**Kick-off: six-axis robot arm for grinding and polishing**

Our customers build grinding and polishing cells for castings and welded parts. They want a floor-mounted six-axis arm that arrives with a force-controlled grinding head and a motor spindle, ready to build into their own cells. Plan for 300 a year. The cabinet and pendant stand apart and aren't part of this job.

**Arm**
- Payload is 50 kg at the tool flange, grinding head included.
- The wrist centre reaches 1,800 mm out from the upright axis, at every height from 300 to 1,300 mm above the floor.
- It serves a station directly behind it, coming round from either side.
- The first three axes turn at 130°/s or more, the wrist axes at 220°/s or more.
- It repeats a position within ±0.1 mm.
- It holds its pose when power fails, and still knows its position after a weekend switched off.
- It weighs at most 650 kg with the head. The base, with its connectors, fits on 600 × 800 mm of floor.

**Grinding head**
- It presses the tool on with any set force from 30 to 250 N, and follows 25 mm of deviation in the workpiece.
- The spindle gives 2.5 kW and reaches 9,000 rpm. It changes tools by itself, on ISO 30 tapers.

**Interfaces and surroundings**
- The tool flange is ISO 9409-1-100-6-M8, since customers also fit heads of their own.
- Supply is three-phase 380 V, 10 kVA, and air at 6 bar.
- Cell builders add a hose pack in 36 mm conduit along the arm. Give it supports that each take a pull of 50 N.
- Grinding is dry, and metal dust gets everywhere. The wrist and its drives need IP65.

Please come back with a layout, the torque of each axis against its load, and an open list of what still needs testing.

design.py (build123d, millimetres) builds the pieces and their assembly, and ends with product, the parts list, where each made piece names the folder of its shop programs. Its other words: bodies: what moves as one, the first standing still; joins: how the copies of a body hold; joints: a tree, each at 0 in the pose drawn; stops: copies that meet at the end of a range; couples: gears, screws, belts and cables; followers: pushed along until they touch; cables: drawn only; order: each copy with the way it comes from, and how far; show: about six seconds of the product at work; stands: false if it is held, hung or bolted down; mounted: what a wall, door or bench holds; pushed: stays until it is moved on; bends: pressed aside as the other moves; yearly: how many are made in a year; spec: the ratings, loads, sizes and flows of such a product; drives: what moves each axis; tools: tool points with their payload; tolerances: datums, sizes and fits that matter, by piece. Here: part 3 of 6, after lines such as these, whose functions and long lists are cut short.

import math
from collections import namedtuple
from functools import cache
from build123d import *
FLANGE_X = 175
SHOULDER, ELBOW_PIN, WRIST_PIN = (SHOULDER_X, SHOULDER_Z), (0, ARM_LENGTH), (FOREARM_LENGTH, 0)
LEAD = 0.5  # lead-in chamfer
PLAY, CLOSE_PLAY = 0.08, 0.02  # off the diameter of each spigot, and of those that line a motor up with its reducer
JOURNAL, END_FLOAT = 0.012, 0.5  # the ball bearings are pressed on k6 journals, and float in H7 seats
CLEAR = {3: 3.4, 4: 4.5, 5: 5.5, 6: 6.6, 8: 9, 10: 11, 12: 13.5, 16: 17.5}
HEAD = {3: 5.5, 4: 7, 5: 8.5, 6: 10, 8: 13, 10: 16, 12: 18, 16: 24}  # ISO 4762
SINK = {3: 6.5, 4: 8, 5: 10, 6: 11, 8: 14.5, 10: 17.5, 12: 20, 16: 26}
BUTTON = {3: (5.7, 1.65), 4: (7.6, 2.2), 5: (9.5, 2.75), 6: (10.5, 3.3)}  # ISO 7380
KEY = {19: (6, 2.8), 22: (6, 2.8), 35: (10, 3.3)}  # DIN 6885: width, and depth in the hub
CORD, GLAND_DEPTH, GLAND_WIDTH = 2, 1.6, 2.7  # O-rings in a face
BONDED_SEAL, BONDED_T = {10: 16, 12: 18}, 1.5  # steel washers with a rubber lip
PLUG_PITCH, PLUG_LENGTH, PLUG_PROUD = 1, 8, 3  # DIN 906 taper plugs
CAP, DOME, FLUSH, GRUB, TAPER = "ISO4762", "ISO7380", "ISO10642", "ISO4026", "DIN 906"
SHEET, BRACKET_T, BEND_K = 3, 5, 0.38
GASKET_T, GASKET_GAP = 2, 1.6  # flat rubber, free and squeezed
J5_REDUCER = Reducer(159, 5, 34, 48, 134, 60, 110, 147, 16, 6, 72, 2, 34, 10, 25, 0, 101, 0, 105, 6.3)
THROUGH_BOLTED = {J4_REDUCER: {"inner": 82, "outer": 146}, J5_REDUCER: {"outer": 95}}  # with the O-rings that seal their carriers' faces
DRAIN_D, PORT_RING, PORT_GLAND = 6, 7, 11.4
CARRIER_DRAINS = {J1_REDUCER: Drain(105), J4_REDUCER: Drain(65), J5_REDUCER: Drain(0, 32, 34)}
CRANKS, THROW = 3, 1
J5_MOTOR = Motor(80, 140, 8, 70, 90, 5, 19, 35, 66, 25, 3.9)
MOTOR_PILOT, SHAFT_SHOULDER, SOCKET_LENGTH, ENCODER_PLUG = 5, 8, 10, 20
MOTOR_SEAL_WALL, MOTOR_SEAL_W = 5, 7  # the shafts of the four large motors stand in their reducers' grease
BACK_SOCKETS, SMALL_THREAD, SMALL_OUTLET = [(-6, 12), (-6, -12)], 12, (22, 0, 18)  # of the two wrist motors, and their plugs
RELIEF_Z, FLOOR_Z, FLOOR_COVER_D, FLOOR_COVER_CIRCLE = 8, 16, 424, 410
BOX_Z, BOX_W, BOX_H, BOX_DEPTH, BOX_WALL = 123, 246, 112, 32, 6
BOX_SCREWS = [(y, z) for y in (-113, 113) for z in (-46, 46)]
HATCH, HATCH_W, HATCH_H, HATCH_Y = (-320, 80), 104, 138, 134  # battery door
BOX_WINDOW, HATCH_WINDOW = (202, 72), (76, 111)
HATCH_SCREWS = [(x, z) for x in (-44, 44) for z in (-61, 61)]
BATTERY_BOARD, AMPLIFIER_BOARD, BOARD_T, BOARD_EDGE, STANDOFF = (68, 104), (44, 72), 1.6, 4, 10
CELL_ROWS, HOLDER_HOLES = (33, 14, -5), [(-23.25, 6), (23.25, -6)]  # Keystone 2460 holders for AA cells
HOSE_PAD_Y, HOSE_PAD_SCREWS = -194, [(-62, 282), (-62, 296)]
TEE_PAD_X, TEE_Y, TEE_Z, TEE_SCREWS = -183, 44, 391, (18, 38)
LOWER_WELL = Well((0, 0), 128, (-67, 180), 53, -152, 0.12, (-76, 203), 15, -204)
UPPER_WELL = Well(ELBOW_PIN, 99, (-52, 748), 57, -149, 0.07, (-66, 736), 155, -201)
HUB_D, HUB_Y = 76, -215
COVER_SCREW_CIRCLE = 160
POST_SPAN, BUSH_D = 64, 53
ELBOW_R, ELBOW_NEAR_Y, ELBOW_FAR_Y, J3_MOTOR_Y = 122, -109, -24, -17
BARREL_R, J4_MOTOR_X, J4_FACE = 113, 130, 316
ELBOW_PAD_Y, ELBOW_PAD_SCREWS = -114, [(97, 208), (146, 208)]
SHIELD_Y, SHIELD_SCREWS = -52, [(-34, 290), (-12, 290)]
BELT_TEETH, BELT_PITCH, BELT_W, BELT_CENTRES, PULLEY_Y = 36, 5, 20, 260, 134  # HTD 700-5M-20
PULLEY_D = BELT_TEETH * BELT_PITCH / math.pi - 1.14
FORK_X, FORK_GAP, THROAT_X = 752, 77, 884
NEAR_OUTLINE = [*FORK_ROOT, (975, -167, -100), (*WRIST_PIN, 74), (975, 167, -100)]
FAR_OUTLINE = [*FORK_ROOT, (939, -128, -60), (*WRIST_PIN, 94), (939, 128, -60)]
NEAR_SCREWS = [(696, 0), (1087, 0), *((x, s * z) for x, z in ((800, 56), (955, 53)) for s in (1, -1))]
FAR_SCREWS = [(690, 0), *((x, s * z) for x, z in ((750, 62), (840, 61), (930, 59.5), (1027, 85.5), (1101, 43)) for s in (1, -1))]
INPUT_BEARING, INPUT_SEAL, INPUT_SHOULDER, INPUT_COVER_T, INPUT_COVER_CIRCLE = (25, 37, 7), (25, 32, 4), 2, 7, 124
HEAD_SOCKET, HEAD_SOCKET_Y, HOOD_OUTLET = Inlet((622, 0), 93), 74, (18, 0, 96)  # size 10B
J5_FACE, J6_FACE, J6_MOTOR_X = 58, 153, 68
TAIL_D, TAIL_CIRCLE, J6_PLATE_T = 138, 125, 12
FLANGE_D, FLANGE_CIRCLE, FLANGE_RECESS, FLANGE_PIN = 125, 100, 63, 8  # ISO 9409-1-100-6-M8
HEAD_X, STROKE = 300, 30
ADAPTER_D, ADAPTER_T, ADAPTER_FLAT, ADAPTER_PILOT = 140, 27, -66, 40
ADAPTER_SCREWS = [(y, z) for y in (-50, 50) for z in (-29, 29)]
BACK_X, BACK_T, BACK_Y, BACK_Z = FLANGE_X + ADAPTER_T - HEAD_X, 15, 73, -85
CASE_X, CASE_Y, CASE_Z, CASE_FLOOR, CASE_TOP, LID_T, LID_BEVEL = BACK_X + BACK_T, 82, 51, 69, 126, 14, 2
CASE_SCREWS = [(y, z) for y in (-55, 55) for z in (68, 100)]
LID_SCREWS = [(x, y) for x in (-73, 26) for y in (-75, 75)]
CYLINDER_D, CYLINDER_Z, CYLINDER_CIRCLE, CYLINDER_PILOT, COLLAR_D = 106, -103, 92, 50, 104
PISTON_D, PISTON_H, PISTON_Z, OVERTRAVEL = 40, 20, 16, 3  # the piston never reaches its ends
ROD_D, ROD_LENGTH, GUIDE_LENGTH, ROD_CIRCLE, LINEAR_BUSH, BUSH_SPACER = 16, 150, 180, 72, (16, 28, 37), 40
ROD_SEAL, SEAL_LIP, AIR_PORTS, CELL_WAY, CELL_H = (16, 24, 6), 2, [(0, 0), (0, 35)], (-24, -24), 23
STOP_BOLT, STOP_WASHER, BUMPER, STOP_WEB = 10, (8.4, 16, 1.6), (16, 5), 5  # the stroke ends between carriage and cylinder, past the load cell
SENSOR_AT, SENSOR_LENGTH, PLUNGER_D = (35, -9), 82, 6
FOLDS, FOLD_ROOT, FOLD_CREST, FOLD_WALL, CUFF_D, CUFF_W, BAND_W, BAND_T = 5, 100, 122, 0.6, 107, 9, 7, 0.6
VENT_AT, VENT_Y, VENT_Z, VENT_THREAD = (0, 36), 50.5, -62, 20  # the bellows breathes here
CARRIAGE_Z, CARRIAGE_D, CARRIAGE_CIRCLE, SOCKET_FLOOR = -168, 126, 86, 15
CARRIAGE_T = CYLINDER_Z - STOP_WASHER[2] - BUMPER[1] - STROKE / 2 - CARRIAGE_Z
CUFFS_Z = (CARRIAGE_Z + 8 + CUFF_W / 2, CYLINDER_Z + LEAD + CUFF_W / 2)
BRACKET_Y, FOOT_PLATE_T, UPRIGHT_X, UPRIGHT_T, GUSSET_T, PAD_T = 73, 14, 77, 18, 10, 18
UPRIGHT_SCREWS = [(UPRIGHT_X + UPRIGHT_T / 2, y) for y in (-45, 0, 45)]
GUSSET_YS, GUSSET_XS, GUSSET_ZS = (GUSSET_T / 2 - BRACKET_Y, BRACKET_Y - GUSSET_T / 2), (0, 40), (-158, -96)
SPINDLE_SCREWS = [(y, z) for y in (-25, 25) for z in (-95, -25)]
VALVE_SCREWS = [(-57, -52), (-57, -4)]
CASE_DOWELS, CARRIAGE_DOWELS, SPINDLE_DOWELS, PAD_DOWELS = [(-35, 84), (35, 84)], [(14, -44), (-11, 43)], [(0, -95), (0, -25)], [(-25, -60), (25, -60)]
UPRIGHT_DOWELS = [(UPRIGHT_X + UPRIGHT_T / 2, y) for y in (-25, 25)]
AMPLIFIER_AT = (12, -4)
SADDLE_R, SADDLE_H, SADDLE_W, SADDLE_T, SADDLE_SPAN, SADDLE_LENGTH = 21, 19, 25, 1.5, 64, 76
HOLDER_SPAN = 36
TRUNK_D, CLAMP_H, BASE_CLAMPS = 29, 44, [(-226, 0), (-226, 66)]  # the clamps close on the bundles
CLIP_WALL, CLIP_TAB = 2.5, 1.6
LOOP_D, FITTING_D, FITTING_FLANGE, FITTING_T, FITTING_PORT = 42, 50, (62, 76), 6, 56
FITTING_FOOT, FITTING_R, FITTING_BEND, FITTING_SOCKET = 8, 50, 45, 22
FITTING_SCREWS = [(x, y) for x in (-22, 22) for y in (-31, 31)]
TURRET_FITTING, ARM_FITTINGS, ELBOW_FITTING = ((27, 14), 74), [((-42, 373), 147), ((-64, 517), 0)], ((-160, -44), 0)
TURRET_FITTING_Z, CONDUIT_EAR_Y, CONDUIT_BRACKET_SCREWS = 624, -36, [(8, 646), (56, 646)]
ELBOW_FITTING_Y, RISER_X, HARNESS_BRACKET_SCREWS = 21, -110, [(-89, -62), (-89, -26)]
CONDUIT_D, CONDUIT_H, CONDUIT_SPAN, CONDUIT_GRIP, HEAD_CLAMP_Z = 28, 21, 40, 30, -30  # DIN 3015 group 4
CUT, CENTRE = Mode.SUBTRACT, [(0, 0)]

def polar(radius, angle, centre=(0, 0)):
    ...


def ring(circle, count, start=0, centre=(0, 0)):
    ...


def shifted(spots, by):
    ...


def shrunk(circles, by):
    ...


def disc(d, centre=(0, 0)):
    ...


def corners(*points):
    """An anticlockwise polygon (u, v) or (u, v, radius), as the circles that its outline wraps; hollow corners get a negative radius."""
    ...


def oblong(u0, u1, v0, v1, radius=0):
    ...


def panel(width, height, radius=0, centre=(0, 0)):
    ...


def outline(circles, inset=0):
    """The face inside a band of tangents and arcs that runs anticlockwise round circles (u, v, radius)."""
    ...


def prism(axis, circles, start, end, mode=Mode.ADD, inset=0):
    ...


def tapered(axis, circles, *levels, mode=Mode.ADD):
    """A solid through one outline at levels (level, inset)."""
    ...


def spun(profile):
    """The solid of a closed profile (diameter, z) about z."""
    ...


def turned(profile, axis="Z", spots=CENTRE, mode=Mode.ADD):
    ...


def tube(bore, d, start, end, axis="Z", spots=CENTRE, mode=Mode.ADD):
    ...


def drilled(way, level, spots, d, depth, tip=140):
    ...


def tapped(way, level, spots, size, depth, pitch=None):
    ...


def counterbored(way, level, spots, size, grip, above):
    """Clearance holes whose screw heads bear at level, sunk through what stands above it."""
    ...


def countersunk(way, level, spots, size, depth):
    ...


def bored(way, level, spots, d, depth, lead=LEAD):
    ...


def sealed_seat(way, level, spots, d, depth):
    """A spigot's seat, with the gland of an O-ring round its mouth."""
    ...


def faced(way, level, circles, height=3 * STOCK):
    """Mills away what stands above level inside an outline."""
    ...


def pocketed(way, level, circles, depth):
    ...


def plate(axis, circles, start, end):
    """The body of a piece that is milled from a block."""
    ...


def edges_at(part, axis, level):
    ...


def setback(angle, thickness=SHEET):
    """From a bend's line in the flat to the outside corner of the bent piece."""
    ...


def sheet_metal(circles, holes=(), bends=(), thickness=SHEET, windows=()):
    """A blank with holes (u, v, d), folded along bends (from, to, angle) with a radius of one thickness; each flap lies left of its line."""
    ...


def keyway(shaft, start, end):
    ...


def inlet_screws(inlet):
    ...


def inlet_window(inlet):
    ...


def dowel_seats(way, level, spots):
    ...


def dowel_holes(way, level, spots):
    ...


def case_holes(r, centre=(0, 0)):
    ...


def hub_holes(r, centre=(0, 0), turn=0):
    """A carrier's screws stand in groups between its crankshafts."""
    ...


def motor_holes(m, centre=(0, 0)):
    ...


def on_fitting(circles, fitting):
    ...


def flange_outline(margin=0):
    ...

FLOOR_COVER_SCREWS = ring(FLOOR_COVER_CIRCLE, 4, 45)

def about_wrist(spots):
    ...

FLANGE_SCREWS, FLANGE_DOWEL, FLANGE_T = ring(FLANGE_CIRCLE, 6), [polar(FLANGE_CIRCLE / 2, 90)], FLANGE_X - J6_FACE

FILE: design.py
# ================================================================ sheet metal
QUARTER, EIGHTH = setback(90, BRACKET_T), setback(45, BRACKET_T)


def well_cover(well, *holes):
    with BuildPart() as cover:
        sheet_metal(disc(2 * well.radius - 4), holes)
        countersunk("+Z", SHEET, ring(COVER_SCREW_CIRCLE, 3), 4, SHEET + 1)
    return cover.part


def make_shoulder_cover():
    return well_cover(LOWER_WELL, (0, 0, HUB_D + 7))


def make_elbow_cover():
    return well_cover(UPPER_WELL)


def make_floor_cover():
    """Closes the base from below"""
    with BuildPart() as cover:
        sheet_metal(disc(FLOOR_COVER_D), [(x, y, CLEAR[5]) for x, y in FLOOR_COVER_SCREWS])
    return cover.part


def make_bush_clamp():
    half = [(22, -12, 6), (40, -8, 7), (40, 8, 7), (22, 9, 4), (22, 18, 3)]
    with BuildPart() as clamp:
        sheet_metal(corners(*half, *((-x, y, r) for x, y, r in half[::-1])), [(x, y, CLEAR[6]) for x, y in ring(POST_SPAN, 2)])
    return clamp.part


def make_hose_saddle():
    inner, outer, foot, t = SADDLE_R, SADDLE_R + SADDLE_T, SADDLE_LENGTH / 2, SADDLE_T
    with BuildPart() as saddle:
        with BuildSketch(Plane.XZ):
            right = [(outer + t, 2 * t, 2 * t), (foot, 0, 0), (foot, t, 0), (outer + t, 2 * t, -t)]
            add(outline([*right, (0, SADDLE_H, outer), *((-x, z, r) for x, z, r in right[::-1]), (0, SADDLE_H, -inner)]))
        extrude(amount=SADDLE_W / 2, both=True)
        with Locations(*ring(SADDLE_SPAN, 2)):
            Hole(CLEAR[5] / 2)
    return saddle.part


def board_holes(size):
    return [(sx * (size[0] / 2 - BOARD_EDGE), sy * (size[1] / 2 - BOARD_EDGE)) for sx in (1, -1) for sy in (1, -1)]


def make_battery_door():
    """Carries the encoders' battery board"""
    with BuildPart() as door:
        sheet_metal(panel(HATCH_W, HATCH_H, 6), [(x, y, CLEAR[5]) for x, y in HATCH_SCREWS])
        tapped("+Z", SHEET, board_holes(BATTERY_BOARD), 3, SHEET + 1)
    return door.part

def gasket(circles, window, screws, size):
    with BuildPart() as seal:
        sheet_metal(circles, [(x, y, CLEAR[size]) for x, y in screws], thickness=GASKET_T, windows=[window])
    return seal.part


def make_box_gasket():
    return gasket(panel(BOX_W - 2, BOX_H - 2, 6), panel(*BOX_WINDOW, 8), BOX_SCREWS, 6)


def make_door_gasket():
    return gasket(panel(HATCH_W, HATCH_H, 6), panel(*HATCH_WINDOW, 8), HATCH_SCREWS, 5)


def make_cable_cover_gasket():
    return gasket(about_wrist(shrunk(NEAR_OUTLINE, 3.5)), about_wrist([(FORK_X, 0, 47), (*WRIST_PIN, 47)]), about_wrist(NEAR_SCREWS), 5)


def make_belt_cover_gasket():
    window = [(FORK_X, 0, 54), (950, -76, -25), (*WRIST_PIN, 80), (950, 76, -25)]
    return gasket(about_wrist(shrunk(FAR_OUTLINE, 3)), about_wrist(window), about_wrist(FAR_SCREWS), 4)


def make_tail_gasket():
    return gasket(disc(TAIL_D - 1), disc(114), ring(TAIL_CIRCLE, 6, 30), 4)


TEE_SADDLE, TEE_DROP = (-106, 64), 143


def make_tee_bracket():
    """Holds a hose saddle behind the turret. Its origin is at the pad."""
    tab, knee, slope = -QUARTER, -103 + EIGHTH, math.hypot(TEE_DROP - 103, TEE_DROP - 103)
    ankle = knee - slope + 2 * EIGHTH
    toe = ankle - (TEE_SADDLE[1] - (TEE_DROP - 103)) + EIGHTH - 15
    leg = [(-80, -14, 6), (-80, ankle - 7, 3), (-146, ankle - 7, 4), (-146, toe, 4), (-61, toe, 4), (-61, -14, 6)]
    with BuildPart() as bracket:
        sheet_metal(
            corners((-149, -14, 6), *leg, (tab + 46, -14, 4), (tab + 46, 14, 4), (-149, 14, 6)),
            [(-140, 1, CLEAR[5]), (-72, 1, CLEAR[5]), *((tab - QUARTER + BRACKET_T + y, 0, CLEAR[6]) for y in TEE_SCREWS)],
            [((-61, ankle), (-80, ankle), 45), ((-61, knee), (-80, knee), 45), ((tab, 14), (tab, -14), 90)],
            BRACKET_T,
        )
        tapped("-Y", -TEE_DROP, ring(SADDLE_SPAN, 2, 0, TEE_SADDLE), 5, BRACKET_T + 2)
    return bracket.part


SHELF_X, SHELF_Z, SHELF_SKEW = -84, 260, 104
SHELF_SADDLE, SHELF_HOLDER = (polar(r, SHELF_SKEW, (SHELF_X, 12)) for r in (41, 112))


def make_turret_bracket():
    """A shelf for the hose pack on the turret's near side."""
    line = SHELF_Z + QUARTER

    def flat(x, out, *rest):
        return x, line + QUARTER - out, *rest

    end = polar(144, SHELF_SKEW, (SHELF_X, 12))
    shelf = [(SHELF_X - 16, 12, 8), (*polar(15.5, SHELF_SKEW + 90, end), 4), (*polar(15.5, SHELF_SKEW - 90, end), 4), (SHELF_X + 16, 12, 8)]
    with BuildPart() as bracket:
        sheet_metal(
            corners(*(flat(*p) for p in shelf), (SHELF_X + 16, 273, 2), (-50, 273, 4), (-50, 305, 4), (SHELF_X - 16, 305, 4)),
            [*((x, z, CLEAR[6]) for x, z in HOSE_PAD_SCREWS), *(flat(*p, CLEAR[5]) for p in ring(HOLDER_SPAN, 2, SHELF_SKEW, SHELF_HOLDER))],
            [((SHELF_X + 16, line), (SHELF_X - 16, line), 90)],
            BRACKET_T,
        )
        tapped("-Y", SHELF_Z, ring(SADDLE_SPAN, 2, SHELF_SKEW, SHELF_SADDLE), 5, BRACKET_T + 2)
    return bracket.part


LEDGE_Z, LEDGE_SADDLE, LEDGE_HOLDER = 177, (246, 46), (319, 46)


def make_elbow_bracket():
    """A shelf for the hose pack beside J4."""
    line = LEDGE_Z + QUARTER
    edge = line + QUARTER - 62
    with BuildPart() as bracket:
        sheet_metal(
            corners((80, 196, 6), (158, 196, 6), (158, 207, 3), (207, 207, 3), (207, edge, 8), (350, edge, 8), (350, 206, 6), (240, 206, 10), (222, 220, 10), (80, 220, 3)),
            [*((x, z, CLEAR[6]) for x, z in ELBOW_PAD_SCREWS), *((x, line + QUARTER - out, CLEAR[5]) for x, out in ring(HOLDER_SPAN, 2, 0, LEDGE_HOLDER))],
            [((350, line), (207, line), 90)],
            BRACKET_T,
        )
        tapped("-Y", LEDGE_Z, ring(SADDLE_SPAN, 2, 0, LEDGE_SADDLE), 5, BRACKET_T + 2)
    return bracket.part


SHIELD_X, SHIELD_SOCKET = -24, (34, 250)


def make_socket_bracket():
    """Shields the leads behind the elbow and carries the user's socket."""
    back, front, top, skirt = SHIELD_X + QUARTER, J4_MOTOR_X - QUARTER, 317 - QUARTER, 219
    skirt_flap = [(back + 6, 224), (back + 6, skirt - 56, 4), (2, skirt - 56, 4), (44, skirt - 16, 4)]
    arm = [(44, 274, 4), (front + 48, 274, 4), (front + 48, 304, 4), (front - 8, 304), (front - 8, top + 36, 4), (back + 6, top + 36, 4)]
    with BuildPart() as bracket:
        sheet_metal(
            corners(*skirt_flap, *arm, (back + 6, 276), (back - 56, 276, 6), (back - 56, 224, 6)),
            [(back + QUARTER - SHIELD_SOCKET[0], SHIELD_SOCKET[1], 32.5), *((front - QUARTER + y - SHIELD_Y + BRACKET_T, z, CLEAR[6]) for y, z in SHIELD_SCREWS)],
            [((44, skirt), (back + 6, skirt), -45), ((back, 224), (back, 276), -90), ((front, 304), (front, 274), -90), ((back + 6, top), (front - 8, top), -90)],
            BRACKET_T,
        )
    return bracket.part


def make_conduit_bracket():
    """A shelf for the J2 conduit's fitting; the trunk is laid into its notch"""
    (x, y), line, notch = TURRET_FITTING[0], CONDUIT_EAR_Y + QUARTER, TRUNK_D / 2 + 2
    holes = [(u, line + QUARTER - (z - TURRET_FITTING_Z + BRACKET_T), CLEAR[6]) for u, z in CONDUIT_BRACKET_SCREWS]
    left, right, back, front = x - 44, x + 43, holes[0][1] - 10, y + 39
    edge = corners((x - notch, y), (x - notch, front, 3), (left, front, 8), (left, back, 8), (right, back, 8), (right, front, 8), (x + notch, front, 3), (x + notch, y))
    with BuildPart() as bracket:
        sheet_metal([*edge[1:-1], (x, y, -notch)], holes, [((right, line), (left, line), 90)], BRACKET_T)
        tapped("+Z", BRACKET_T, on_fitting(FITTING_SCREWS, TURRET_FITTING), 5, BRACKET_T + 2)
    return bracket.part


def make_harness_bracket():
    """A cranked plate that carries the J3 conduit's fitting, beside the motor"""
    (x, z), rise = ELBOW_FITTING[0], ELBOW_FITTING_Y - ELBOW_FAR_Y
    foot = RISER_X + QUARTER
    knee = foot - rise + 2 * QUARTER
    port = knee + QUARTER + x - RISER_X - BRACKET_T
    half = [(port - 44, -48, 10), (knee - 7, -48, 4), (knee - 7, -27, 1), (-80, -27, 6)]
    with BuildPart() as bracket:
        sheet_metal(
            shifted(corners(*half, *((u, -v, r) for u, v, r in half[::-1])), (0, -z)),
            [(port, -z, FITTING_PORT)],
            [((line, -z - 27), (line, -z + 27), angle) for line, angle in ((knee, -90), (foot, 90))],
            BRACKET_T,
        )
        drilled("-Z", 0, [(u, -v) for u, v in HARNESS_BRACKET_SCREWS], CLEAR[6], BRACKET_T + 1)
        tapped("+Z", rise, [(u, -v) for u, v in on_fitting(FITTING_SCREWS, ELBOW_FITTING)], 5, BRACKET_T + 2)
    return bracket.part


SPACER_T, SPACER_SCREWS, WRIST_HOLDER = 14, [(FLANGE_X + 12, z) for z in (-14, 14)], (126, -9)


def make_wrist_bracket():
    with BuildPart() as bracket:
        sheet_metal(
            corners((112, -38, 4), (144, -38, 8), (174, -24, 8), (197, -24, 4), (197, 24, 4), (160, 24, 8), (140, 20, 8), (112, 20, 4)),
            [*((x, z, CLEAR[6]) for x, z in SPACER_SCREWS), *((x, z, CLEAR[5]) for x, z in ring(HOLDER_SPAN, 2, 90, WRIST_HOLDER) + [(146, -18), (157, -14), (168, -10)])],
        )
    return bracket.part


def make_bracket_spacer():
    with BuildPart() as spacer:
        plate("Z", panel(20, 46, 3, (FLANGE_X + 12, 0)), 0, SPACER_T)
        drilled("+Z", SPACER_T, SPACER_SCREWS, CLEAR[6], SPACER_T + 1)
    return spacer.part


def bare_board(size, rivets=()):
    with BuildPart() as board:
        with BuildSketch():
            Rectangle(*size)
            with Locations(*board_holes(size)):
                Circle(1.6, mode=CUT)
            for rivet in rivets:
                add(outline(disc(2.6, rivet)), mode=CUT)
        extrude(amount=BOARD_T)
    return board.part


def make_battery_board():
    return bare_board(BATTERY_BOARD, [hole for row in CELL_ROWS for hole in shifted(HOLDER_HOLES, (0, row))])


def make_amplifier_board():
    return bare_board(AMPLIFIER_BOARD)


# ================================================================ grinding head
RODS, CYLINDER_SCREWS, CARRIAGE_SCREWS = ring(ROD_CIRCLE, 3, 30), ring(CYLINDER_CIRCLE, 4, 45), ring(CARRIAGE_CIRCLE, 3) + ring(CARRIAGE_CIRCLE, 3, 88)
STROKE_STOPS = ring(ROD_CIRCLE, 3, 63)  # their washers also keep the linear bushes in
BORE_FLOOR = PISTON_Z - STROKE / 2 - OVERTRAVEL
SEAL_FLOOR = BORE_FLOOR - SEAL_LIP - ROD_SEAL[2] - 0.5
STOP_BOLT_LENGTH = STROKE + STOP_WEB + 2 * BUMPER[1]
CASE_FRONT = [(36, -CASE_Y, 6), (46, -68, 6), (70, 0, 110), (46, 68, 6), (36, CASE_Y, 6)]
CASE_SOCKET, CASE_GLAND, TUBE_WAY = (-45, 107), (-10, 92), (-53, 55)
CASE_OUTLINE = corners((CASE_X, -CASE_Y, 5), *CASE_FRONT, (CASE_X, CASE_Y, 5))
CASE_ROOM = corners((CASE_X + 19, -69, 11), (31, -69, 11), (63, 0, 60), (31, 69, 11), (CASE_X + 19, 69, 11))
VALVE_TOP, TUBE_HOLES = 42, ring(9, 3, 30)  # the tubes to both sides of the piston, and the valve's lead


def make_tool_adapter():
    back, front = FLANGE_RECESS - PLAY, ADAPTER_PILOT - PLAY
    with BuildPart() as adapter:
        turned([(0, -5), (back - 1, -5), (back, -4.5), (back, 0), (ADAPTER_D - 8, 0), (ADAPTER_D, 4), (ADAPTER_D, ADAPTER_T), (front, ADAPTER_T), (front, ADAPTER_T + 3.5), (front - 1, ADAPTER_T + 4), (0, ADAPTER_T + 4)])
        counterbored("+Z", 18, FLANGE_SCREWS, 8, 18, ADAPTER_T - 18)
        tapped("+Z", ADAPTER_T, ADAPTER_SCREWS, 8, 17)
        drilled("-Z", 0, FLANGE_DOWEL, FLANGE_PIN + 0.2, 9)
        faced("-X", ADAPTER_FLAT, oblong(-30, 30, -1, ADAPTER_T + 1))
        tapped("-X", ADAPTER_FLAT, [(z, x - FLANGE_X) for x, z in SPACER_SCREWS], 6, 10)
    return adapter.part


def make_back_plate():
    with BuildPart() as back:
        plate("Z", corners((-60, BACK_Z, 3), (60, BACK_Z, 3), (BACK_Y, BACK_Z + 8, 3), (BACK_Y, CASE_TOP - 0.5, 2), (-BACK_Y, CASE_TOP - 0.5, 2), (-BACK_Y, BACK_Z + 8, 3)), 0, BACK_T)
        tapped("-X", -BACK_Y, [(15, BACK_T / 2)], 5, 10)
        counterbored("+Z", 6, ADAPTER_SCREWS, 8, 6, BACK_T - 6)
        drilled("+Z", BACK_T, CASE_SCREWS, CLEAR[8], BACK_T + 1)
        tapped("+Z", BACK_T, VALVE_SCREWS, 5, 9)
        bored("-Z", 0, CENTRE, ADAPTER_PILOT, 5)
        dowel_seats("+Z", BACK_T, CASE_DOWELS)
        tapped("+X", BACK_Y, ring(CONDUIT_SPAN, 2, 0, (HEAD_CLAMP_Z, BACK_T / 2)), 6, 12)
    return back.part


def make_valve_case():
    """Head of the cylinder, and housing of its tubes and amplifier."""
    with BuildPart() as case:
        plate("Z", CASE_OUTLINE, CASE_Z, CASE_TOP)
        tapped("-Y", -CASE_Y, [(x, CASE_Z + 9) for x in (-49, -12, 25)], 8, 10)
        tapped("-Y", -CASE_Y, [CASE_SOCKET], 12, 17, 1.5)
        bored("+X", 46, [(y, z) for y in (-75, 75) for z in (72, 110)], 7, 12, 0)
        pocketed("+Z", CASE_TOP, CASE_ROOM, CASE_TOP - CASE_FLOOR)
        drilled("-Z", CASE_Z, CYLINDER_SCREWS, CLEAR[6], CASE_FLOOR - CASE_Z + 1)
        drilled("-Z", CASE_Z, [TUBE_WAY], 20, CASE_FLOOR - CASE_Z + 1)
        drilled("-Z", CASE_Z, [CELL_WAY, SENSOR_AT], 10, CASE_FLOOR - CASE_Z + 1)
        sealed_seat("-Z", CASE_Z, CENTRE, CYLINDER_PILOT, 3)
        bored("-Z", CASE_Z, AIR_PORTS[1:], PORT_GLAND, GLAND_DEPTH, 0)
        tapped("-Z", CASE_Z, AIR_PORTS, 5, CASE_FLOOR - CASE_Z + 2)
        tapped("+Z", CASE_TOP, LID_SCREWS, 5, 11)
        tapped("-X", CASE_X, CASE_SCREWS, 8, 13)
        dowel_holes("-X", CASE_X, CASE_DOWELS)
        tapped("+Y", CASE_Y, [CASE_GLAND], 16, 18, 1.5)
    return case.part


def make_case_lid():
    with BuildPart() as lid:
        plate("Z", corners((BACK_X, -BACK_Y + 3, 4), (CASE_X, -CASE_Y, 5), *CASE_FRONT, (CASE_X, CASE_Y, 5), (BACK_X, BACK_Y - 3, 4)), 0, LID_T)
        chamfer(edges_at(lid, "Z", LID_T), LID_BEVEL)
        bored("+Z", LID_T, [(-19, 0)], 48, 10)
        counterbored("+Z", 8, LID_SCREWS, 5, 8, LID_T - 8)
        tapped("-Z", 0, shifted(board_holes(AMPLIFIER_BOARD), AMPLIFIER_AT), 3, 7)
    return lid.part


def make_lid_gasket():
    return gasket(CASE_OUTLINE, CASE_ROOM, LID_SCREWS, 5)


def bead_groove(z):
    """A collar's groove for the bead of the bellows' cuff"""
    return [(COLLAR_D, z - 3), (COLLAR_D - 2, z - 1), (COLLAR_D - 2, z + 1), (COLLAR_D, z + 3)]


def make_cylinder():
    d, top, pilot, lip = CYLINDER_D, CASE_Z, CYLINDER_PILOT - PLAY, ROD_SEAL[1] - 2.5
    with BuildPart() as cylinder:
        outside = [(COLLAR_D - 1, CYLINDER_Z), (COLLAR_D, CYLINDER_Z + LEAD), *bead_groove(CUFFS_Z[1]), (COLLAR_D, CYLINDER_Z + 10), (d + 2, CYLINDER_Z + 10), (d + 2, -70), (d, -67), (d, 17), (d + 3, 20), (d + 3, 35), (d + 8, 37), (d + 8, top)]
        inside = [(PISTON_D + 2, top + 2.5), (PISTON_D, top), (PISTON_D, BORE_FLOOR), (lip, BORE_FLOOR), (lip, SEAL_FLOOR), (ROD_D + 1, SEAL_FLOOR), (ROD_D + 1, CYLINDER_Z)]
        turned([*outside, (pilot, top), (pilot, top + 2), (pilot - 1, top + 2.5), *inside])
        drilled("-Y", -d / 2, [(6, -64)], 3, 1.5)
        # the rod seal's groove, guide bores, sensor, air passage, cable way and vent
        tube(ROD_D + 2, ROD_SEAL[1], SEAL_FLOOR, BORE_FLOOR - SEAL_LIP, mode=CUT)
        drilled("-Z", CYLINDER_Z, RODS, ROD_D + 2, 148)
        bored("-Z", CYLINDER_Z, RODS, LINEAR_BUSH[1], 2 * LINEAR_BUSH[2] + BUSH_SPACER)
        tapped("-Z", CYLINDER_Z, STROKE_STOPS, 8, 15)
        tapped("-Z", CYLINDER_Z, [SENSOR_AT], 12, 12, 1)
        drilled("-Z", CYLINDER_Z, [SENSOR_AT], 10.5, 90)
        drilled("-Z", CYLINDER_Z, [CELL_WAY], 10, 80)
        drilled("+Z", top, [CELL_WAY, SENSOR_AT], 10, 80)
        drilled("+Z", top, AIR_PORTS[1:], 5, top - BORE_FLOOR)
        tapped("+Z", top, CYLINDER_SCREWS, 6, 14)
        drilled("+Y", d / 2, [(0, BORE_FLOOR + 3)], 4, 35)
        tapped("+Y", d / 2, [(0, BORE_FLOOR + 3)], 6, 11)
        drilled("-Z", CYLINDER_Z, [VENT_AT], 16, VENT_Z - CYLINDER_Z + 8)
        bored("+Y", d / 2 + 1, [(0, VENT_Z)], VENT_THREAD + 9, d / 2 + 1 - VENT_Y, 0)
        tapped("+Y", VENT_Y, [(0, VENT_Z)], VENT_THREAD, 11, 1.5)
    return cylinder.part


def make_piston():
    """Its waisted skirt leaves the lower port open at the stop"""
    d, seat, gland = PISTON_D - 0.2, ROD_D + 0.1, 8 + 2 * GLAND_WIDTH
    with BuildPart() as piston:
        outside = [(seat, 0), (d - 5, 0), (d - 5, 5), (d - 1, 5), (d, 6), (d, PISTON_H - 1), (d - 1, PISTON_H)]
        turned([*outside, (SINK[8], PISTON_H), (SINK[8], 10), (CLEAR[8], 10), (CLEAR[8], 4 + GLAND_DEPTH), (gland, 4 + GLAND_DEPTH), (gland, 4), (seat, 4)])
        tube(PISTON_D - 2 * 1.7, PISTON_D, 8, 8 + GLAND_WIDTH, mode=CUT)
    return piston.part


def make_rod():
    """Piston rod"""
    with BuildPart() as rod:
        turned([(0, 0), (ROD_D - 2, 0), (ROD_D, 1), (ROD_D, ROD_LENGTH - 0.3), (ROD_D - 0.6, ROD_LENGTH), (0, ROD_LENGTH)])
        tapped("-Z", 0, CENTRE, 8, 16)
        tapped("+Z", ROD_LENGTH, CENTRE, 8, 16)
    return rod.part


def make_guide_rod():
    """Bonded into the carriage while it stands in its two bushes"""
    with BuildPart() as rod:
        turned([(0, 0), (ROD_D - 2, 0), (ROD_D, 1), (ROD_D, GUIDE_LENGTH - 1), (ROD_D - 2, GUIDE_LENGTH), (0, GUIDE_LENGTH)])
        tapped("-Z", 0, CENTRE, 8, 16)
    return rod.part


def make_bush_spacer():
    d, length = LINEAR_BUSH[1] - 0.2, BUSH_SPACER - 0.2
    with BuildPart() as spacer:
        turned([(20, 0), (d - 1, 0), (d, LEAD), (d, length - LEAD), (d - 1, length), (20, length)])
    return spacer.part


def make_carriage():
    hub, cuff = FOLD_ROOT - 4, CUFFS_Z[0] - CARRIAGE_Z
    with BuildPart() as carriage:
        turned([(0, 0), (CARRIAGE_D, 0), (CARRIAGE_D, 7), (CARRIAGE_D - 2, 8), (COLLAR_D, 8), *bead_groove(cuff), (COLLAR_D, cuff + CUFF_W / 2), (hub, cuff + CUFF_W / 2 + 1), (hub, CARRIAGE_T - 1), (hub - 2, CARRIAGE_T), (0, CARRIAGE_T)])
        # sockets of the guide rods, the load cell's well, and the webs that the bumpers meet
        bored("+Z", CARRIAGE_T, RODS, ROD_D + 0.1, CARRIAGE_T - SOCKET_FLOOR)
        bored("+Z", CARRIAGE_T, CENTRE, 38, CARRIAGE_T - SOCKET_FLOOR, 0)
        pocketed("+Z", CARRIAGE_T, [(0, 0, 6), (*CELL_WAY, 6)], CARRIAGE_T - SOCKET_FLOOR - 5)
        drilled("+Z", CARRIAGE_T, STROKE_STOPS, STOP_BOLT + 1, STOP_WEB + 2)
        bored("-Z", 0, STROKE_STOPS, BUMPER[0] + 2, CARRIAGE_T - STOP_WEB, 0)
        counterbored("-Z", 9, RODS + CENTRE, 8, SOCKET_FLOOR - 9, 9)
        counterbored("-Z", 9, [SENSOR_AT], 4, CARRIAGE_T - 9, 9)
        tapped("-Z", 0, CARRIAGE_SCREWS, 8, 13)
        dowel_holes("-Z", 0, CARRIAGE_DOWELS)
    return carriage.part


def make_foot_plate():
    end = UPRIGHT_X + UPRIGHT_T
    with BuildPart() as foot:
        plate("Z", corners((-36, -BRACKET_Y, 20), (end, -BRACKET_Y, 1), (end, BRACKET_Y, 1), (-36, BRACKET_Y, 20), (-70, 32, 30), (-70, -32, 30)), -FOOT_PLATE_T, 0)
        counterbored("-Z", -5, CARRIAGE_SCREWS + UPRIGHT_SCREWS, 8, 5, FOOT_PLATE_T - 5)
        counterbored("-Z", -8, [(x, y) for x in GUSSET_XS for y in GUSSET_YS], 4, 8, FOOT_PLATE_T - 8)
        bored("+Z", 0, STROKE_STOPS, BUMPER[0] + 2, 7, 0)
        dowel_seats("+Z", 0, CARRIAGE_DOWELS + UPRIGHT_DOWELS)
    return foot.part


def make_upright():
    with BuildPart() as upright:
        plate("Z", corners((-BRACKET_Y, CARRIAGE_Z, 1), (BRACKET_Y, CARRIAGE_Z, 1), (BRACKET_Y, -48, 3), (40, -6, 3), (-40, -6, 3), (-BRACKET_Y, -48, 3)), 0, UPRIGHT_T)
        # holes
        counterbored("+Z", 8, [(y, z) for y in GUSSET_YS for z in GUSSET_ZS], 4, 8, UPRIGHT_T - 8)
        counterbored("-Z", 9, SPINDLE_SCREWS, 8, UPRIGHT_T - 9, 9)
        tapped("-Y", CARRIAGE_Z, [(y, UPRIGHT_T / 2) for _, y in UPRIGHT_SCREWS], 8, 14)
        dowel_holes("-Y", CARRIAGE_Z, [(y, UPRIGHT_T / 2) for _, y in UPRIGHT_DOWELS])
        dowel_holes("+Z", UPRIGHT_T, PAD_DOWELS)
    return upright.part


def make_gusset():
    with BuildPart() as gusset:
        plate("Z", corners((-10, 0, 1), (UPRIGHT_X, 0, 1), (UPRIGHT_X, 80, 1), (55, 80, 3), (-10, 25, 3)), 0, GUSSET_T)
        pocketed("+Z", GUSSET_T, corners((2, 18, 4.5), (64, 18, 4.5), (64, 70, 4.5)), GUSSET_T + 1)
        tapped("-Y", 0, [(x, GUSSET_T / 2) for x in GUSSET_XS], 4, 9)
        tapped("+X", UPRIGHT_X, [(z - CARRIAGE_Z, GUSSET_T / 2) for z in GUSSET_ZS], 4, 9)
    return gusset.part


def make_spindle_pad():
    with BuildPart() as pad:
        plate("Z", oblong(-40, 40, -110, -8, 2), 0, PAD_T)
        drilled("+Z", PAD_T, SPINDLE_SCREWS, CLEAR[8], PAD_T + 1)
        dowel_seats("+Z", PAD_T, SPINDLE_DOWELS)
        dowel_seats("-Z", 0, PAD_DOWELS)
    return pad.part


# ================================================================ bought cycloidal reducers: z from the output face toward the motor
def tiers(r):
    """Where the output flange, first bearing, discs, second bearing and hold flange end."""
    flange, bearing, discs, end = (round(2 * share * r.length) / 2 for share in (0.22, 0.14, 0.68, 0.86))
    return flange, flange + bearing, discs, discs + bearing, end


def part_of(r, share):
    return round(share * r.carrier)


def crank_spots(r):
    return ring(2 * part_of(r, 0.33), CRANKS)


def post_spots(r):
    return [s for turn in (43, 77) for s in ring(2 * part_of(r, 0.33), CRANKS, turn)]


def seal_d(r):
    return r.carrier + round(0.4 * (r.spigot - r.carrier))


def case_head(r):
    """Where the case screws' heads bear, and the way they look."""
    return (r.back - r.screw - 1, "+Z") if r is J5_REDUCER else (r.front + r.screw + 1, "-Z")


def hub_thread(r):
    return 2.25 * r.hub_screw - 6


def hub_seat(r):
    """Where the bonded seals of the through bolts bear; under a cover they are sunk."""
    return tiers(r)[-1] - (2 + BONDED_T) * (r is J5_REDUCER)


def make_reducer_case(r):
    flange, first, discs, _, _ = tiers(r)
    spigot, pins = r.spigot - CLOSE_PLAY, part_of(r, 0.93)
    nose = [(spigot - 1, r.gap), (spigot, r.gap + LEAD), (spigot, r.front)] if r.front > r.gap else []
    outside = [(r.rim - 1, r.front), (r.rim, r.front + LEAD), (r.rim, r.back), (spigot, r.back), (spigot, r.length - 1), (spigot - 2, r.length)]
    inside = [(r.carrier, r.length), (r.carrier, discs), (pins, discs), (pins, first), (r.carrier, first), (r.carrier, flange + 1), (r.carrier + 1, flange + 1), (r.carrier + 1, r.gap + 5)]
    level, way = case_head(r)
    with BuildPart() as case:
        turned([*nose, *outside, *inside, (seal_d(r), r.gap + 5), (seal_d(r), r.gap)])
        counterbored(way, level, case_holes(r), r.screw, r.back - r.front - r.screw - 1, r.screw + 1)
        if r is J5_REDUCER:
            tube(0, 4, r.length - 11, r.length, spots=ring(INPUT_COVER_CIRCLE, 6), mode=CUT)
    return case.part


def make_reducer_carrier(r, stage=None):
    flange, first, discs, second, end = tiers(r)
    d, race, lip, journal = r.carrier - PLAY, part_of(r, 0.86) - 0.06, part_of(r, 0.92), r.quill + 0.06
    with BuildPart() as carrier:
        turned([(0, 0), (d - 1, 0), (d, LEAD), (d, flange - 1), (lip, flange - 1), (lip, flange), (race, flange), (race, first), (0, first)])
        turned([(journal, discs), (race, discs), (race, second), (lip, second), (lip, end), (journal, end)])
        tube(0, part_of(r, 0.14), first, discs, spots=post_spots(r))
        tube(0, part_of(r, 0.1), flange, end, spots=crank_spots(r), mode=CUT)
        size, depth = (CLEAR[r.hub_screw], end) if r in THROUGH_BOLTED else (r.hub_screw, hub_thread(r))
        tube(0, size, 0, depth, spots=hub_holes(r), mode=CUT)
        if hub_seat(r) < end:
            tube(0, SINK[r.hub_screw], hub_seat(r), end, spots=hub_holes(r), mode=CUT)
        if stage:
            tube(0, r.hollow + 0.1, 0, first, mode=CUT)
            tube(0, r.hollow + 2 * GLAND_WIDTH, 0, GLAND_DEPTH, mode=CUT)
            tube(0, 5, 0, 13, spots=ring(stage.sleeve_circle, 4), mode=CUT)
        if r in CARRIER_DRAINS:
            drain = CARRIER_DRAINS[r]
            tube(0, drain.d, 0, first, spots=[(drain.radius, 0)], mode=CUT)
            tube(0, drain.ring + PORT_GLAND - PORT_RING, 0, GLAND_DEPTH, spots=[(drain.radius, 0)], mode=CUT)
        for bore in THROUGH_BOLTED.get(r, {}).values():
            tube(bore, bore + 2 * GLAND_WIDTH, 0, GLAND_DEPTH, mode=CUT)
    return carrier.part


def make_reducer_back(r):
    """Closes a sealed reducer."""
    return make_ring(r.quill + 0.06, r.spigot - 2, r.length, r.length + 1.5)


def make_ring(bore, d, start, end):
    with BuildPart() as hoop:
        tube(bore, d, start, end)
    return hoop.part


@cache
def make_main_bearing(r):
    flange, first, *_ = tiers(r)
    return make_ring(part_of(r, 0.86), r.carrier, 0.03, first - flange - 0.03)


@cache
def make_cycloid_disc(r):
    _, first, discs, _, _ = tiers(r)
    thickness = (discs - first) / 2 - 0.5
    with BuildPart() as wheel:
        tube(r.quill + 12, part_of(r, 0.93) - 2 * THROW - 0.6, 0, thickness)
        tube(0, part_of(r, 0.14) + 2 * THROW + 1, 0, thickness, spots=post_spots(r), mode=CUT)
        tube(0, part_of(r, 0.15), 0, thickness, spots=crank_spots(r), mode=CUT)
    return wheel.part


@cache
def make_crankshaft(r):
    flange, first, discs, _, end = tiers(r)
    middle = (first + discs) / 2
    with BuildPart() as crank:
        tube(0, part_of(r, 0.1), flange, end + 1)
        tube(0, part_of(r, 0.15), first + 0.25, middle, spots=[(THROW, 0)])
        tube(0, part_of(r, 0.15), middle, discs - 0.25, spots=[(-THROW, 0)])
        tube(0, part_of(r, 0.26), end + 1, r.length - 1)
    return crank.part


def shaft_key(shaft, start, end):
    width, depth = KEY[shaft]
    prism("Z", oblong(0, shaft / 2 + depth - 0.3, 0.02 - width / 2, width / 2 - 0.02), start, end)


def make_reducer_input(r, stage=None):
    _, _, discs, _, end = tiers(r)
    journal = r.quill + JOURNAL
    with BuildPart() as quill:
        tube(r.bore, r.quill + 6, discs - 4, discs - 0.05)
        tube(r.bore, 2 * part_of(r, 0.33) - part_of(r, 0.26) - 1, end + 0.05, r.length - 1)
        tube(r.bore, r.quill, discs - 1, stage.seat if stage else r.quill_end if r.bore else r.length)
        if stage:
            shoulder = r.quill_end - stage.bearing[2]
            steps = [(stage.pilot - PLAY, stage.seat), (stage.pilot - PLAY, shoulder - 4), (r.quill + 4, shoulder), (journal, shoulder), (journal, r.quill_end - LEAD), (journal - 1, r.quill_end)]
            turned([(r.bore, stage.seat), *steps, (r.bore, r.quill_end)])
            tube(r.bore, stage.flange, stage.seat - 12, stage.seat)
            tube(0, stage.screw, stage.seat - 12, stage.seat, spots=ring(stage.circle, 6), mode=CUT)
        elif r.bore:
            keyway(r.bore, 0, r.quill_end)
        else:
            shoulder, pulley = r.length + INPUT_SHOULDER, PULLEY_Y - J5_FACE
            turned([(0, r.length - 2), (r.quill + 3, r.length - 2), (r.quill + 3, shoulder), (journal, shoulder), (journal, pulley - 1), (journal - 1, pulley), (0, pulley)])
            tube(0, J5_MOTOR.shaft - 0.02, r.length, r.quill_end)
            shaft_key(J5_MOTOR.shaft, r.quill_end - 22, r.quill_end - 2)
    return quill.part


def main_bearings(r, place):
    flange, first, _, second, _ = tiers(r)
    return [place * Pos(0, 0, z) * make_main_bearing(r) for z in (flange, second - first + flange)]


def cycloid_discs(r, place):
    _, first, discs, _, _ = tiers(r)
    return [place * Pos(x, 0, z + 0.25) * make_cycloid_disc(r) for x, z in ((THROW, first), (-THROW, (first + discs) / 2))]


def crankshafts(r, place):
    return [place * Pos(*spot) * make_crankshaft(r) for spot in crank_spots(r)]


def make_lip_seal(shaft, d, width, squeeze=0):
    with BuildPart() as seal:
        turned([(shaft + 1, 0), (d, 0), (d, width), (d - 2, width), (d - 2, 1.5), (shaft + 3, 1.5), (shaft + 2.5, width), (shaft - squeeze, width), (shaft - squeeze, width - 2)])
    return seal.part


def output_seal(r, place):
    return place * Pos(0, 0, r.gap) * make_lip_seal(r.carrier, seal_d(r), 5)


# ================================================================ bought servo motors: the flange on z = 0, the shaft toward -z
def across(m, share):
    return round(share * m.side)


def along(m, share):
    return round(share * m.length)


def motor_bearing_size(m):
    return m.shaft + 5, 2 * m.shaft + 6, along(m, 0.09)


def motor_seal_size(m):
    journal, _, _ = motor_bearing_size(m)
    return journal, journal + 2 * MOTOR_SEAL_WALL, MOTOR_SEAL_W


def plug_d(m):
    return across(m, 0.2)


def sockets(m):
    """Face, height and thread of the power socket and of the encoder socket, on the +x side."""
    return (m.side - 40, m.length - across(m, 0.26), plug_d(m) - 8), (across(m, 0.6), m.length + m.cap_length - 16, ENCODER_PLUG - 8)

def make_motor_housing(m):
    half, notch = m.side / 2, round(motor_holes(m)[0][0] - 0.75 * HEAD[m.screw])
    journal, seat, width = motor_bearing_size(m)
    with BuildPart() as housing:
        prism("Z", panel(m.side, m.side, across(m, 0.09)), 0, m.length)
        with BuildSketch(Plane.XY.offset(m.flange)):
            with GridLocations(m.side + 2 * notch, m.side + 2 * notch, 2, 2):
                RectangleRounded(m.side, m.side, 0.6 * HEAD[m.screw])
        extrude(amount=m.length, mode=CUT)
        turned([(0, -MOTOR_PILOT), (m.spigot - 1, -MOTOR_PILOT), (m.spigot - CLOSE_PLAY, LEAD - MOTOR_PILOT), (m.spigot - CLOSE_PLAY, 0), (0, 0)])
        if m.side > 100:
            face, height, thread = sockets(m)[0]
            prism("X", panel(across(m, 0.45), across(m, 0.33), 5, (0, height + 10)), half - 1, face)
            tube(0, thread, face, face + SOCKET_LENGTH, "X", [(0, height)])
            tube(0, motor_seal_size(m)[1], -MOTOR_PILOT, MOTOR_SEAL_W - MOTOR_PILOT, mode=CUT)
        tube(0, CLEAR[m.screw], 0, m.flange, spots=motor_holes(m), mode=CUT)
        room, back = across(m, 0.82), m.length - 3
        turned([(0, -MOTOR_PILOT), (journal + 1, -MOTOR_PILOT), (journal + 1, 3), (seat, 3), (seat, 3 + width), (room, 3 + width), (room, back - width), (seat, back - width), (seat, back), (journal + 1, back), (journal + 1, m.length), (0, m.length)], mode=CUT)
    return housing.part


def make_motor_stator(m):
    with BuildPart() as stator:
        tube(across(m, 0.52), across(m, 0.82), along(m, 0.18), along(m, 0.66))
        tube(across(m, 0.56), across(m, 0.76), along(m, 0.13), along(m, 0.71))
    return stator.part


def make_motor_brake(m):
    _, seat, width = motor_bearing_size(m)
    back = m.length - 3 - width
    with BuildPart() as brake:
        tube(m.shaft + 13, across(m, 0.76), along(m, 0.78), back)
        tube(0, seat + 2, back - 0.5, back, mode=CUT)
        tube(m.shaft + 13, across(m, 0.66), along(m, 0.74), along(m, 0.78))
    return brake.part


def make_motor_encoder(m):
    top = m.length + m.cap_length
    with BuildPart() as encoder:
        tube(0, m.cap, m.length, top)
        chamfer(edges_at(encoder, "Z", top), 3)
        if m.side > 100:
            face, height, thread = sockets(m)[1]
            prism("X", panel(32, 26, 4, (0, height)), 0, face)
            tube(0, thread, face, face + SOCKET_LENGTH, "X", [(0, height)])
        else:
            tube(0, SMALL_THREAD, top, top + SOCKET_LENGTH, spots=BACK_SOCKETS)
        tube(0, m.cap / 2 + 2, m.length, m.length + 14, mode=CUT)
    return encoder.part


def make_motor_rotor(m):
    journal, _, width = motor_bearing_size(m)
    with BuildPart() as rotor:
        turned([(0, -m.shaft_length), (m.shaft - 2, -m.shaft_length), (m.shaft - 0.02, 1 - m.shaft_length), (m.shaft - 0.02, 0), (0, 0)])
        tube(0, journal - 0.06, -SHAFT_SHOULDER, m.length + 8)
        tube(0, journal + 6, 3.05 + width, m.length - 3.05 - width)
        tube(0, across(m, 0.52) - 1.5, along(m, 0.18), along(m, 0.66))
        tube(0, m.cap / 2, m.length + 8, m.length + 11)
        shaft_key(m.shaft, 3 - m.shaft_length, -SHAFT_SHOULDER - 3)
        tube(0, m.screw, -m.shaft_length, 2.5 * m.screw - m.shaft_length, mode=CUT)
    return rotor.part


def motor_bearings(m, place):
    journal, seat, width = motor_bearing_size(m)
    bearing = make_ring(journal, seat, 0, width)
    return [place * Pos(0, 0, z) * bearing for z in (3, m.length - 3 - width)]


@cache
def make_plug(d):
    """A keyed round plug with a coupling nut; its elbow turns toward +x."""
    with BuildPart() as plug:
        with BuildLine(Plane.XZ):
            FilletPolyline((0, 0), (0, 1.5 * d), (1.65 * d, 1.5 * d), radius=0.75 * d)
        with BuildSketch():
            Circle(d / 2 - 1)
        sweep()
        tube(0, d + 2, 0, 0.6 * d)
        tube(0, d + 2, 0.9 * d, 1.65 * d, "X", [(0, 1.5 * d)])
        tube(0, d - 8, 0, SOCKET_LENGTH + 1, mode=CUT)
    return plug.part


@cache
def make_small_plug():
    """A keyed angled plug, short enough to pass the trunnion; its lead leaves toward +x."""
    reach, _, height = SMALL_OUTLET
    with BuildPart() as plug:
        turned([(SMALL_THREAD, 0), (14.5, 0), (14.5, 12), (13, 13), (13, height + 4), (10, height + 6), (0, height + 6), (0, SOCKET_LENGTH + 1), (SMALL_THREAD, SOCKET_LENGTH + 1)])
        tube(0, 10, 0, reach, "X", [(0, height)])
    return plug.part


def plug_place(m, place, which, turn=0):
    face, height, _ = sockets(m)[which]
    if m.side < 100:
        return place * Pos(*BACK_SOCKETS[which], m.length + m.cap_length)
    return place * Location(Plane((face, 0, height), (0, 0, -1), (1, 0, 0))) * Rot(0, 0, turn)


# ================================================================ other bought parts
def make_inner_ring(bore, d, width):
    """With its row of balls, as a rib."""
    step = (d - bore) / 3
    with BuildPart() as inner:
        tube(bore, bore + step, 0, width)
        tube(bore + step, d - 0.6 * step, 0.3 * width, 0.7 * width)
    return inner.part


def make_outer_ring(bore, d, width):
    step = (d - bore) / 3
    with BuildPart() as outer:
        tube(d - step, d, 0, width)
        tube(0, d - 0.6 * step + 0.06, 0.3 * width - 0.03, 0.7 * width + 0.03, mode=CUT)
    return outer.part


def hex_socket(size, top, depth):
    with BuildSketch(Plane.XY.offset(top)) as key:
        RegularPolygon(size / 2, 6, major_radius=False)
    extrude(key.sketch, -depth, mode=CUT)


def shank(size, length):
    return [(0, -length), (size - 1.2, -length), (size, 0.6 - length), (size, 0)]


@cache
def make_screw(standard, size, length):
    with BuildPart() as screw:
        if standard == CAP:
            turned([*shank(size, length), (HEAD[size], 0), (HEAD[size], 0.9 * size), (0.88 * HEAD[size], size), (0, size)])
            hex_socket(0.8 * size, size, 0.55 * size)
        elif standard == DOME:
            d, height = BUTTON[size]
            turned([*shank(size, length), (d, 0), (d, 0.15 * height), (0.9 * d, 0.4 * height), (0.42 * d, height), (0, height)])
            hex_socket(0.55 * size, height, 0.6 * height)
        elif standard == FLUSH:
            turned([*shank(size, length)[:-1], (size, -0.62 * size), (2.24 * size, 0), (0, 0)])
            hex_socket(0.6 * size, 0, 0.35 * size)
        elif standard == TAPER:
            turned([*shank(size, length - PLUG_PROUD), (size + PLUG_PROUD / 16, PLUG_PROUD), (0, PLUG_PROUD)])
            hex_socket(0.5 * size, PLUG_PROUD, 4)
        else:
            turned([*shank(size, length), (0, 0)])
            hex_socket(0.5 * size, 0, 0.4 * size)
    return screw.part


@cache
def make_o_ring(bore):
    with BuildPart() as seal:
        Torus((bore + CORD) / 2, CORD / 2)
    return seal.part


@cache
def make_pulley(flanged):
    """HTD 5M with keyway and set screw"""
    with BuildPart() as pulley:
        with BuildSketch():
            Circle(PULLEY_D / 2)
            with PolarLocations(PULLEY_D / 2 - 0.6, BELT_TEETH):
                Circle(1.55, mode=CUT)
        extrude(amount=BELT_W + 6)
        for z in (0, BELT_W + 4) * flanged:
            tube(0, PULLEY_D + 7, z, z + 2)
        tube(0, J5_MOTOR.shaft, 0, BELT_W + 6, mode=CUT)
        keyway(J5_MOTOR.shaft, 0, BELT_W + 6)
        tube(0, 5, 0, PULLEY_D / 2, "Y", [(0, 11)], CUT)
    return pulley.part


def make_belt():
    wheels = [(0, 0, PULLEY_D / 2), (BELT_CENTRES, 0, PULLEY_D / 2)]
    with BuildPart() as belt:
        prism("Z", wheels, 3, 3 + BELT_W, inset=-1.8)
        prism("Z", wheels, 3, 3 + BELT_W, CUT, -0.02)
    return belt.part


def make_hose_bush():
    """Its collars straddle the clamp."""
    with BuildPart() as bush:
        turned([(36, -26), (BUSH_D + 3, -26), (BUSH_D + 3, -12.2), (BUSH_D - 0.5, -12.2), (BUSH_D - 0.5, 18.2), (BUSH_D + 3, 18.2), (BUSH_D + 3, 21), (42, 21), (42, 27), (36, 27)])
    return bush.part


@cache
def make_harness_clamp():
    """Two rubber-lined half bands that screws draw shut, on a foot with an M6 thread"""
    bore, ear = TRUNK_D, TRUNK_D / 2 + 10
    with BuildPart() as clamp:
        prism("Z", panel(18, 18, 3), 0, CLAMP_H)
        tube(0, bore + 10, -10, 10, "Y", [(0, CLAMP_H)])
        prism("Z", panel(2 * ear + 10, 16, 4), CLAMP_H - 3, CLAMP_H + 3)
        tube(0, 8, CLAMP_H - 6, CLAMP_H + 6, spots=ring(2 * ear, 2))
        turned([(0, -10), (bore + 5, -10), (bore, -3), (bore, 3), (bore + 5, 10), (0, 10)], "Y", [(0, CLAMP_H)], CUT)
        tube(0, 6, 0, 12, mode=CUT)
    return clamp.part


@cache
def make_conduit_clamp():
    """Its two halves are drawn as one"""
    with BuildPart() as clamp:
        prism("Z", panel(59, 30, 5), 0, 2 * CONDUIT_H)
        turned([(0, -15), (CONDUIT_D + 3, -15), (CONDUIT_D, -8), (CONDUIT_D, 8), (CONDUIT_D + 3, 15), (0, 15)], "Y", [(0, CONDUIT_H)], CUT)
        counterbored("+Z", CONDUIT_GRIP, ring(CONDUIT_SPAN, 2), 6, CONDUIT_GRIP, 2 * CONDUIT_H - CONDUIT_GRIP)
    return clamp.part


@cache
def make_lead_clip(c):
    """A rubber-lined band that its screw draws shut on two leads"""
    centre = [(c.reach, c.bore / 2 + CLIP_WALL)]
    with BuildPart() as clip:
        prism("Z", oblong(-7, c.reach, -7.5, 7.5, 3), 0, CLIP_TAB)
        tube(0, c.bore + 2 * CLIP_WALL - 0.2, -9, 9, "Y", centre)
        turned([(0, -9), (c.bore + 1.5, -9), (c.bore, -4), (c.bore, 4), (c.bore + 1.5, 9), (0, 9)], "Y", centre, CUT)
        tube(0, CLEAR[6], 0, CLIP_TAB, mode=CUT)
    return clip.part


def fitting_way(bend):
    """Stations (x, y, z, and the heading there) at a fitting's flange, past its elbow, and at its mouth."""
    x, z = polar(FITTING_R, 180 - bend, (FITTING_R, FITTING_FOOT))
    u, w = polar(1, 90 - bend)
    return [(0, 0, FITTING_FOOT, 0, 0, 1), *((x + u * reach, 0, z + w * reach, u, 0, w) for reach in (0, FITTING_SOCKET)[not bend :])]


@cache
def make_conduit_fitting(bend):
    """Its two halves close on the conduit's ribs and, with a rubber insert in the flange, on the leads; they are drawn as one"""
    x, _, z, *way = fitting_way(bend)[-1]
    with BuildPart() as fitting:
        prism("Z", flange_outline(), 0, FITTING_T)
        tube(0, FITTING_D, FITTING_T, FITTING_FOOT)
        turned([(0, 0), (TRUNK_D + 5, 0), (TRUNK_D, 2), (TRUNK_D, FITTING_FOOT), (0, FITTING_FOOT)], mode=CUT)
        if bend:
            with BuildSketch(Plane.XY.offset(FITTING_FOOT)):
                Circle(FITTING_D / 2)
                Circle(LOOP_D / 2 - 3, mode=CUT)
            revolve(axis=Axis((FITTING_R, 0, FITTING_FOOT), (0, 1, 0)), revolution_arc=bend)
        add(Plane((x, 0, z), (0, 1, 0), tuple(way)) * spun([(LOOP_D - 6, -FITTING_SOCKET), (FITTING_D, -FITTING_SOCKET), (FITTING_D, 0), (LOOP_D - 6, 0)]))
        tube(0, CLEAR[5], 0, FITTING_T, spots=FITTING_SCREWS, mode=CUT)
    return fitting.part


@cache
def make_conduit_holder():
    """A round strap on a foot, with its hinge, its catch and the seam between them."""
    with BuildPart() as holder:
        prism("Y", [(-26, 2, 2), (26, 2, 2), (0, 32, 26)], -13.5, 13.5)
        tube(0, 8, -13.5, 13.5, "Y", [(-26, 32)])
        prism("Y", oblong(24, 29.5, 24, 38, 2), -8, 8)
        for side in (1, -1):
            prism("Y", panel(60, 0.8, 0, (0, 32)), side * 12.7, side * 14, CUT)
        tube(0, 36, -14, 14, "Y", [(0, 32)], CUT)
        tube(0, 5, 0, 10, spots=ring(HOLDER_SPAN, 2), mode=CUT)
    return holder.part


def make_inlet(size):
    """Bulkhead housing with its keyed insert and one locking lever."""
    u, v = size.centre
    handle, half = v + math.copysign(27, v), size.length / 2 - 10
    with BuildPart() as inlet:
        prism("Z", panel(size.length, 43, 4, size.centre), 0, 4)
        prism("Z", panel(size.length - 20, 43, 6, size.centre), 4, 24)
        prism("Z", inlet_window(size), -14, 0, inset=0.5)
        prism("Z", inlet_window(size), 12, 24, CUT)
        with Locations((*size.centre, 16)), GridLocations(9, 9, (size.length - 28) // 9, 3):
            Cylinder(1.25, 10)
        for end in (u - half - 1.2, u + half):
            prism("X", [(v, 13, 6), (handle, 18, 3.5)], end, end + 1.2)
        tube(0, 6, u - half, u + half, "X", [(handle, 18)])
        tube(0, CLEAR[4], 0, 4, spots=inlet_screws(size), mode=CUT)
    return inlet.part


def make_head_plug():
    """The hood of the head's connector, with a 45 degree conduit fitting"""
    reach, _, top = HOOD_OUTLET
    with BuildPart() as hood:
        tapered("Z", panel(HEAD_SOCKET.length - 20, 43, 6), (24, 0), (66, 1))
        with BuildLine(Plane.XZ):
            FilletPolyline((0, 60), (0, top - reach), (reach, top), radius=22)
        with BuildSketch(Plane.XY.offset(60)):
            Circle(CONDUIT_D / 2 + 4)
        sweep()
    return hood.part
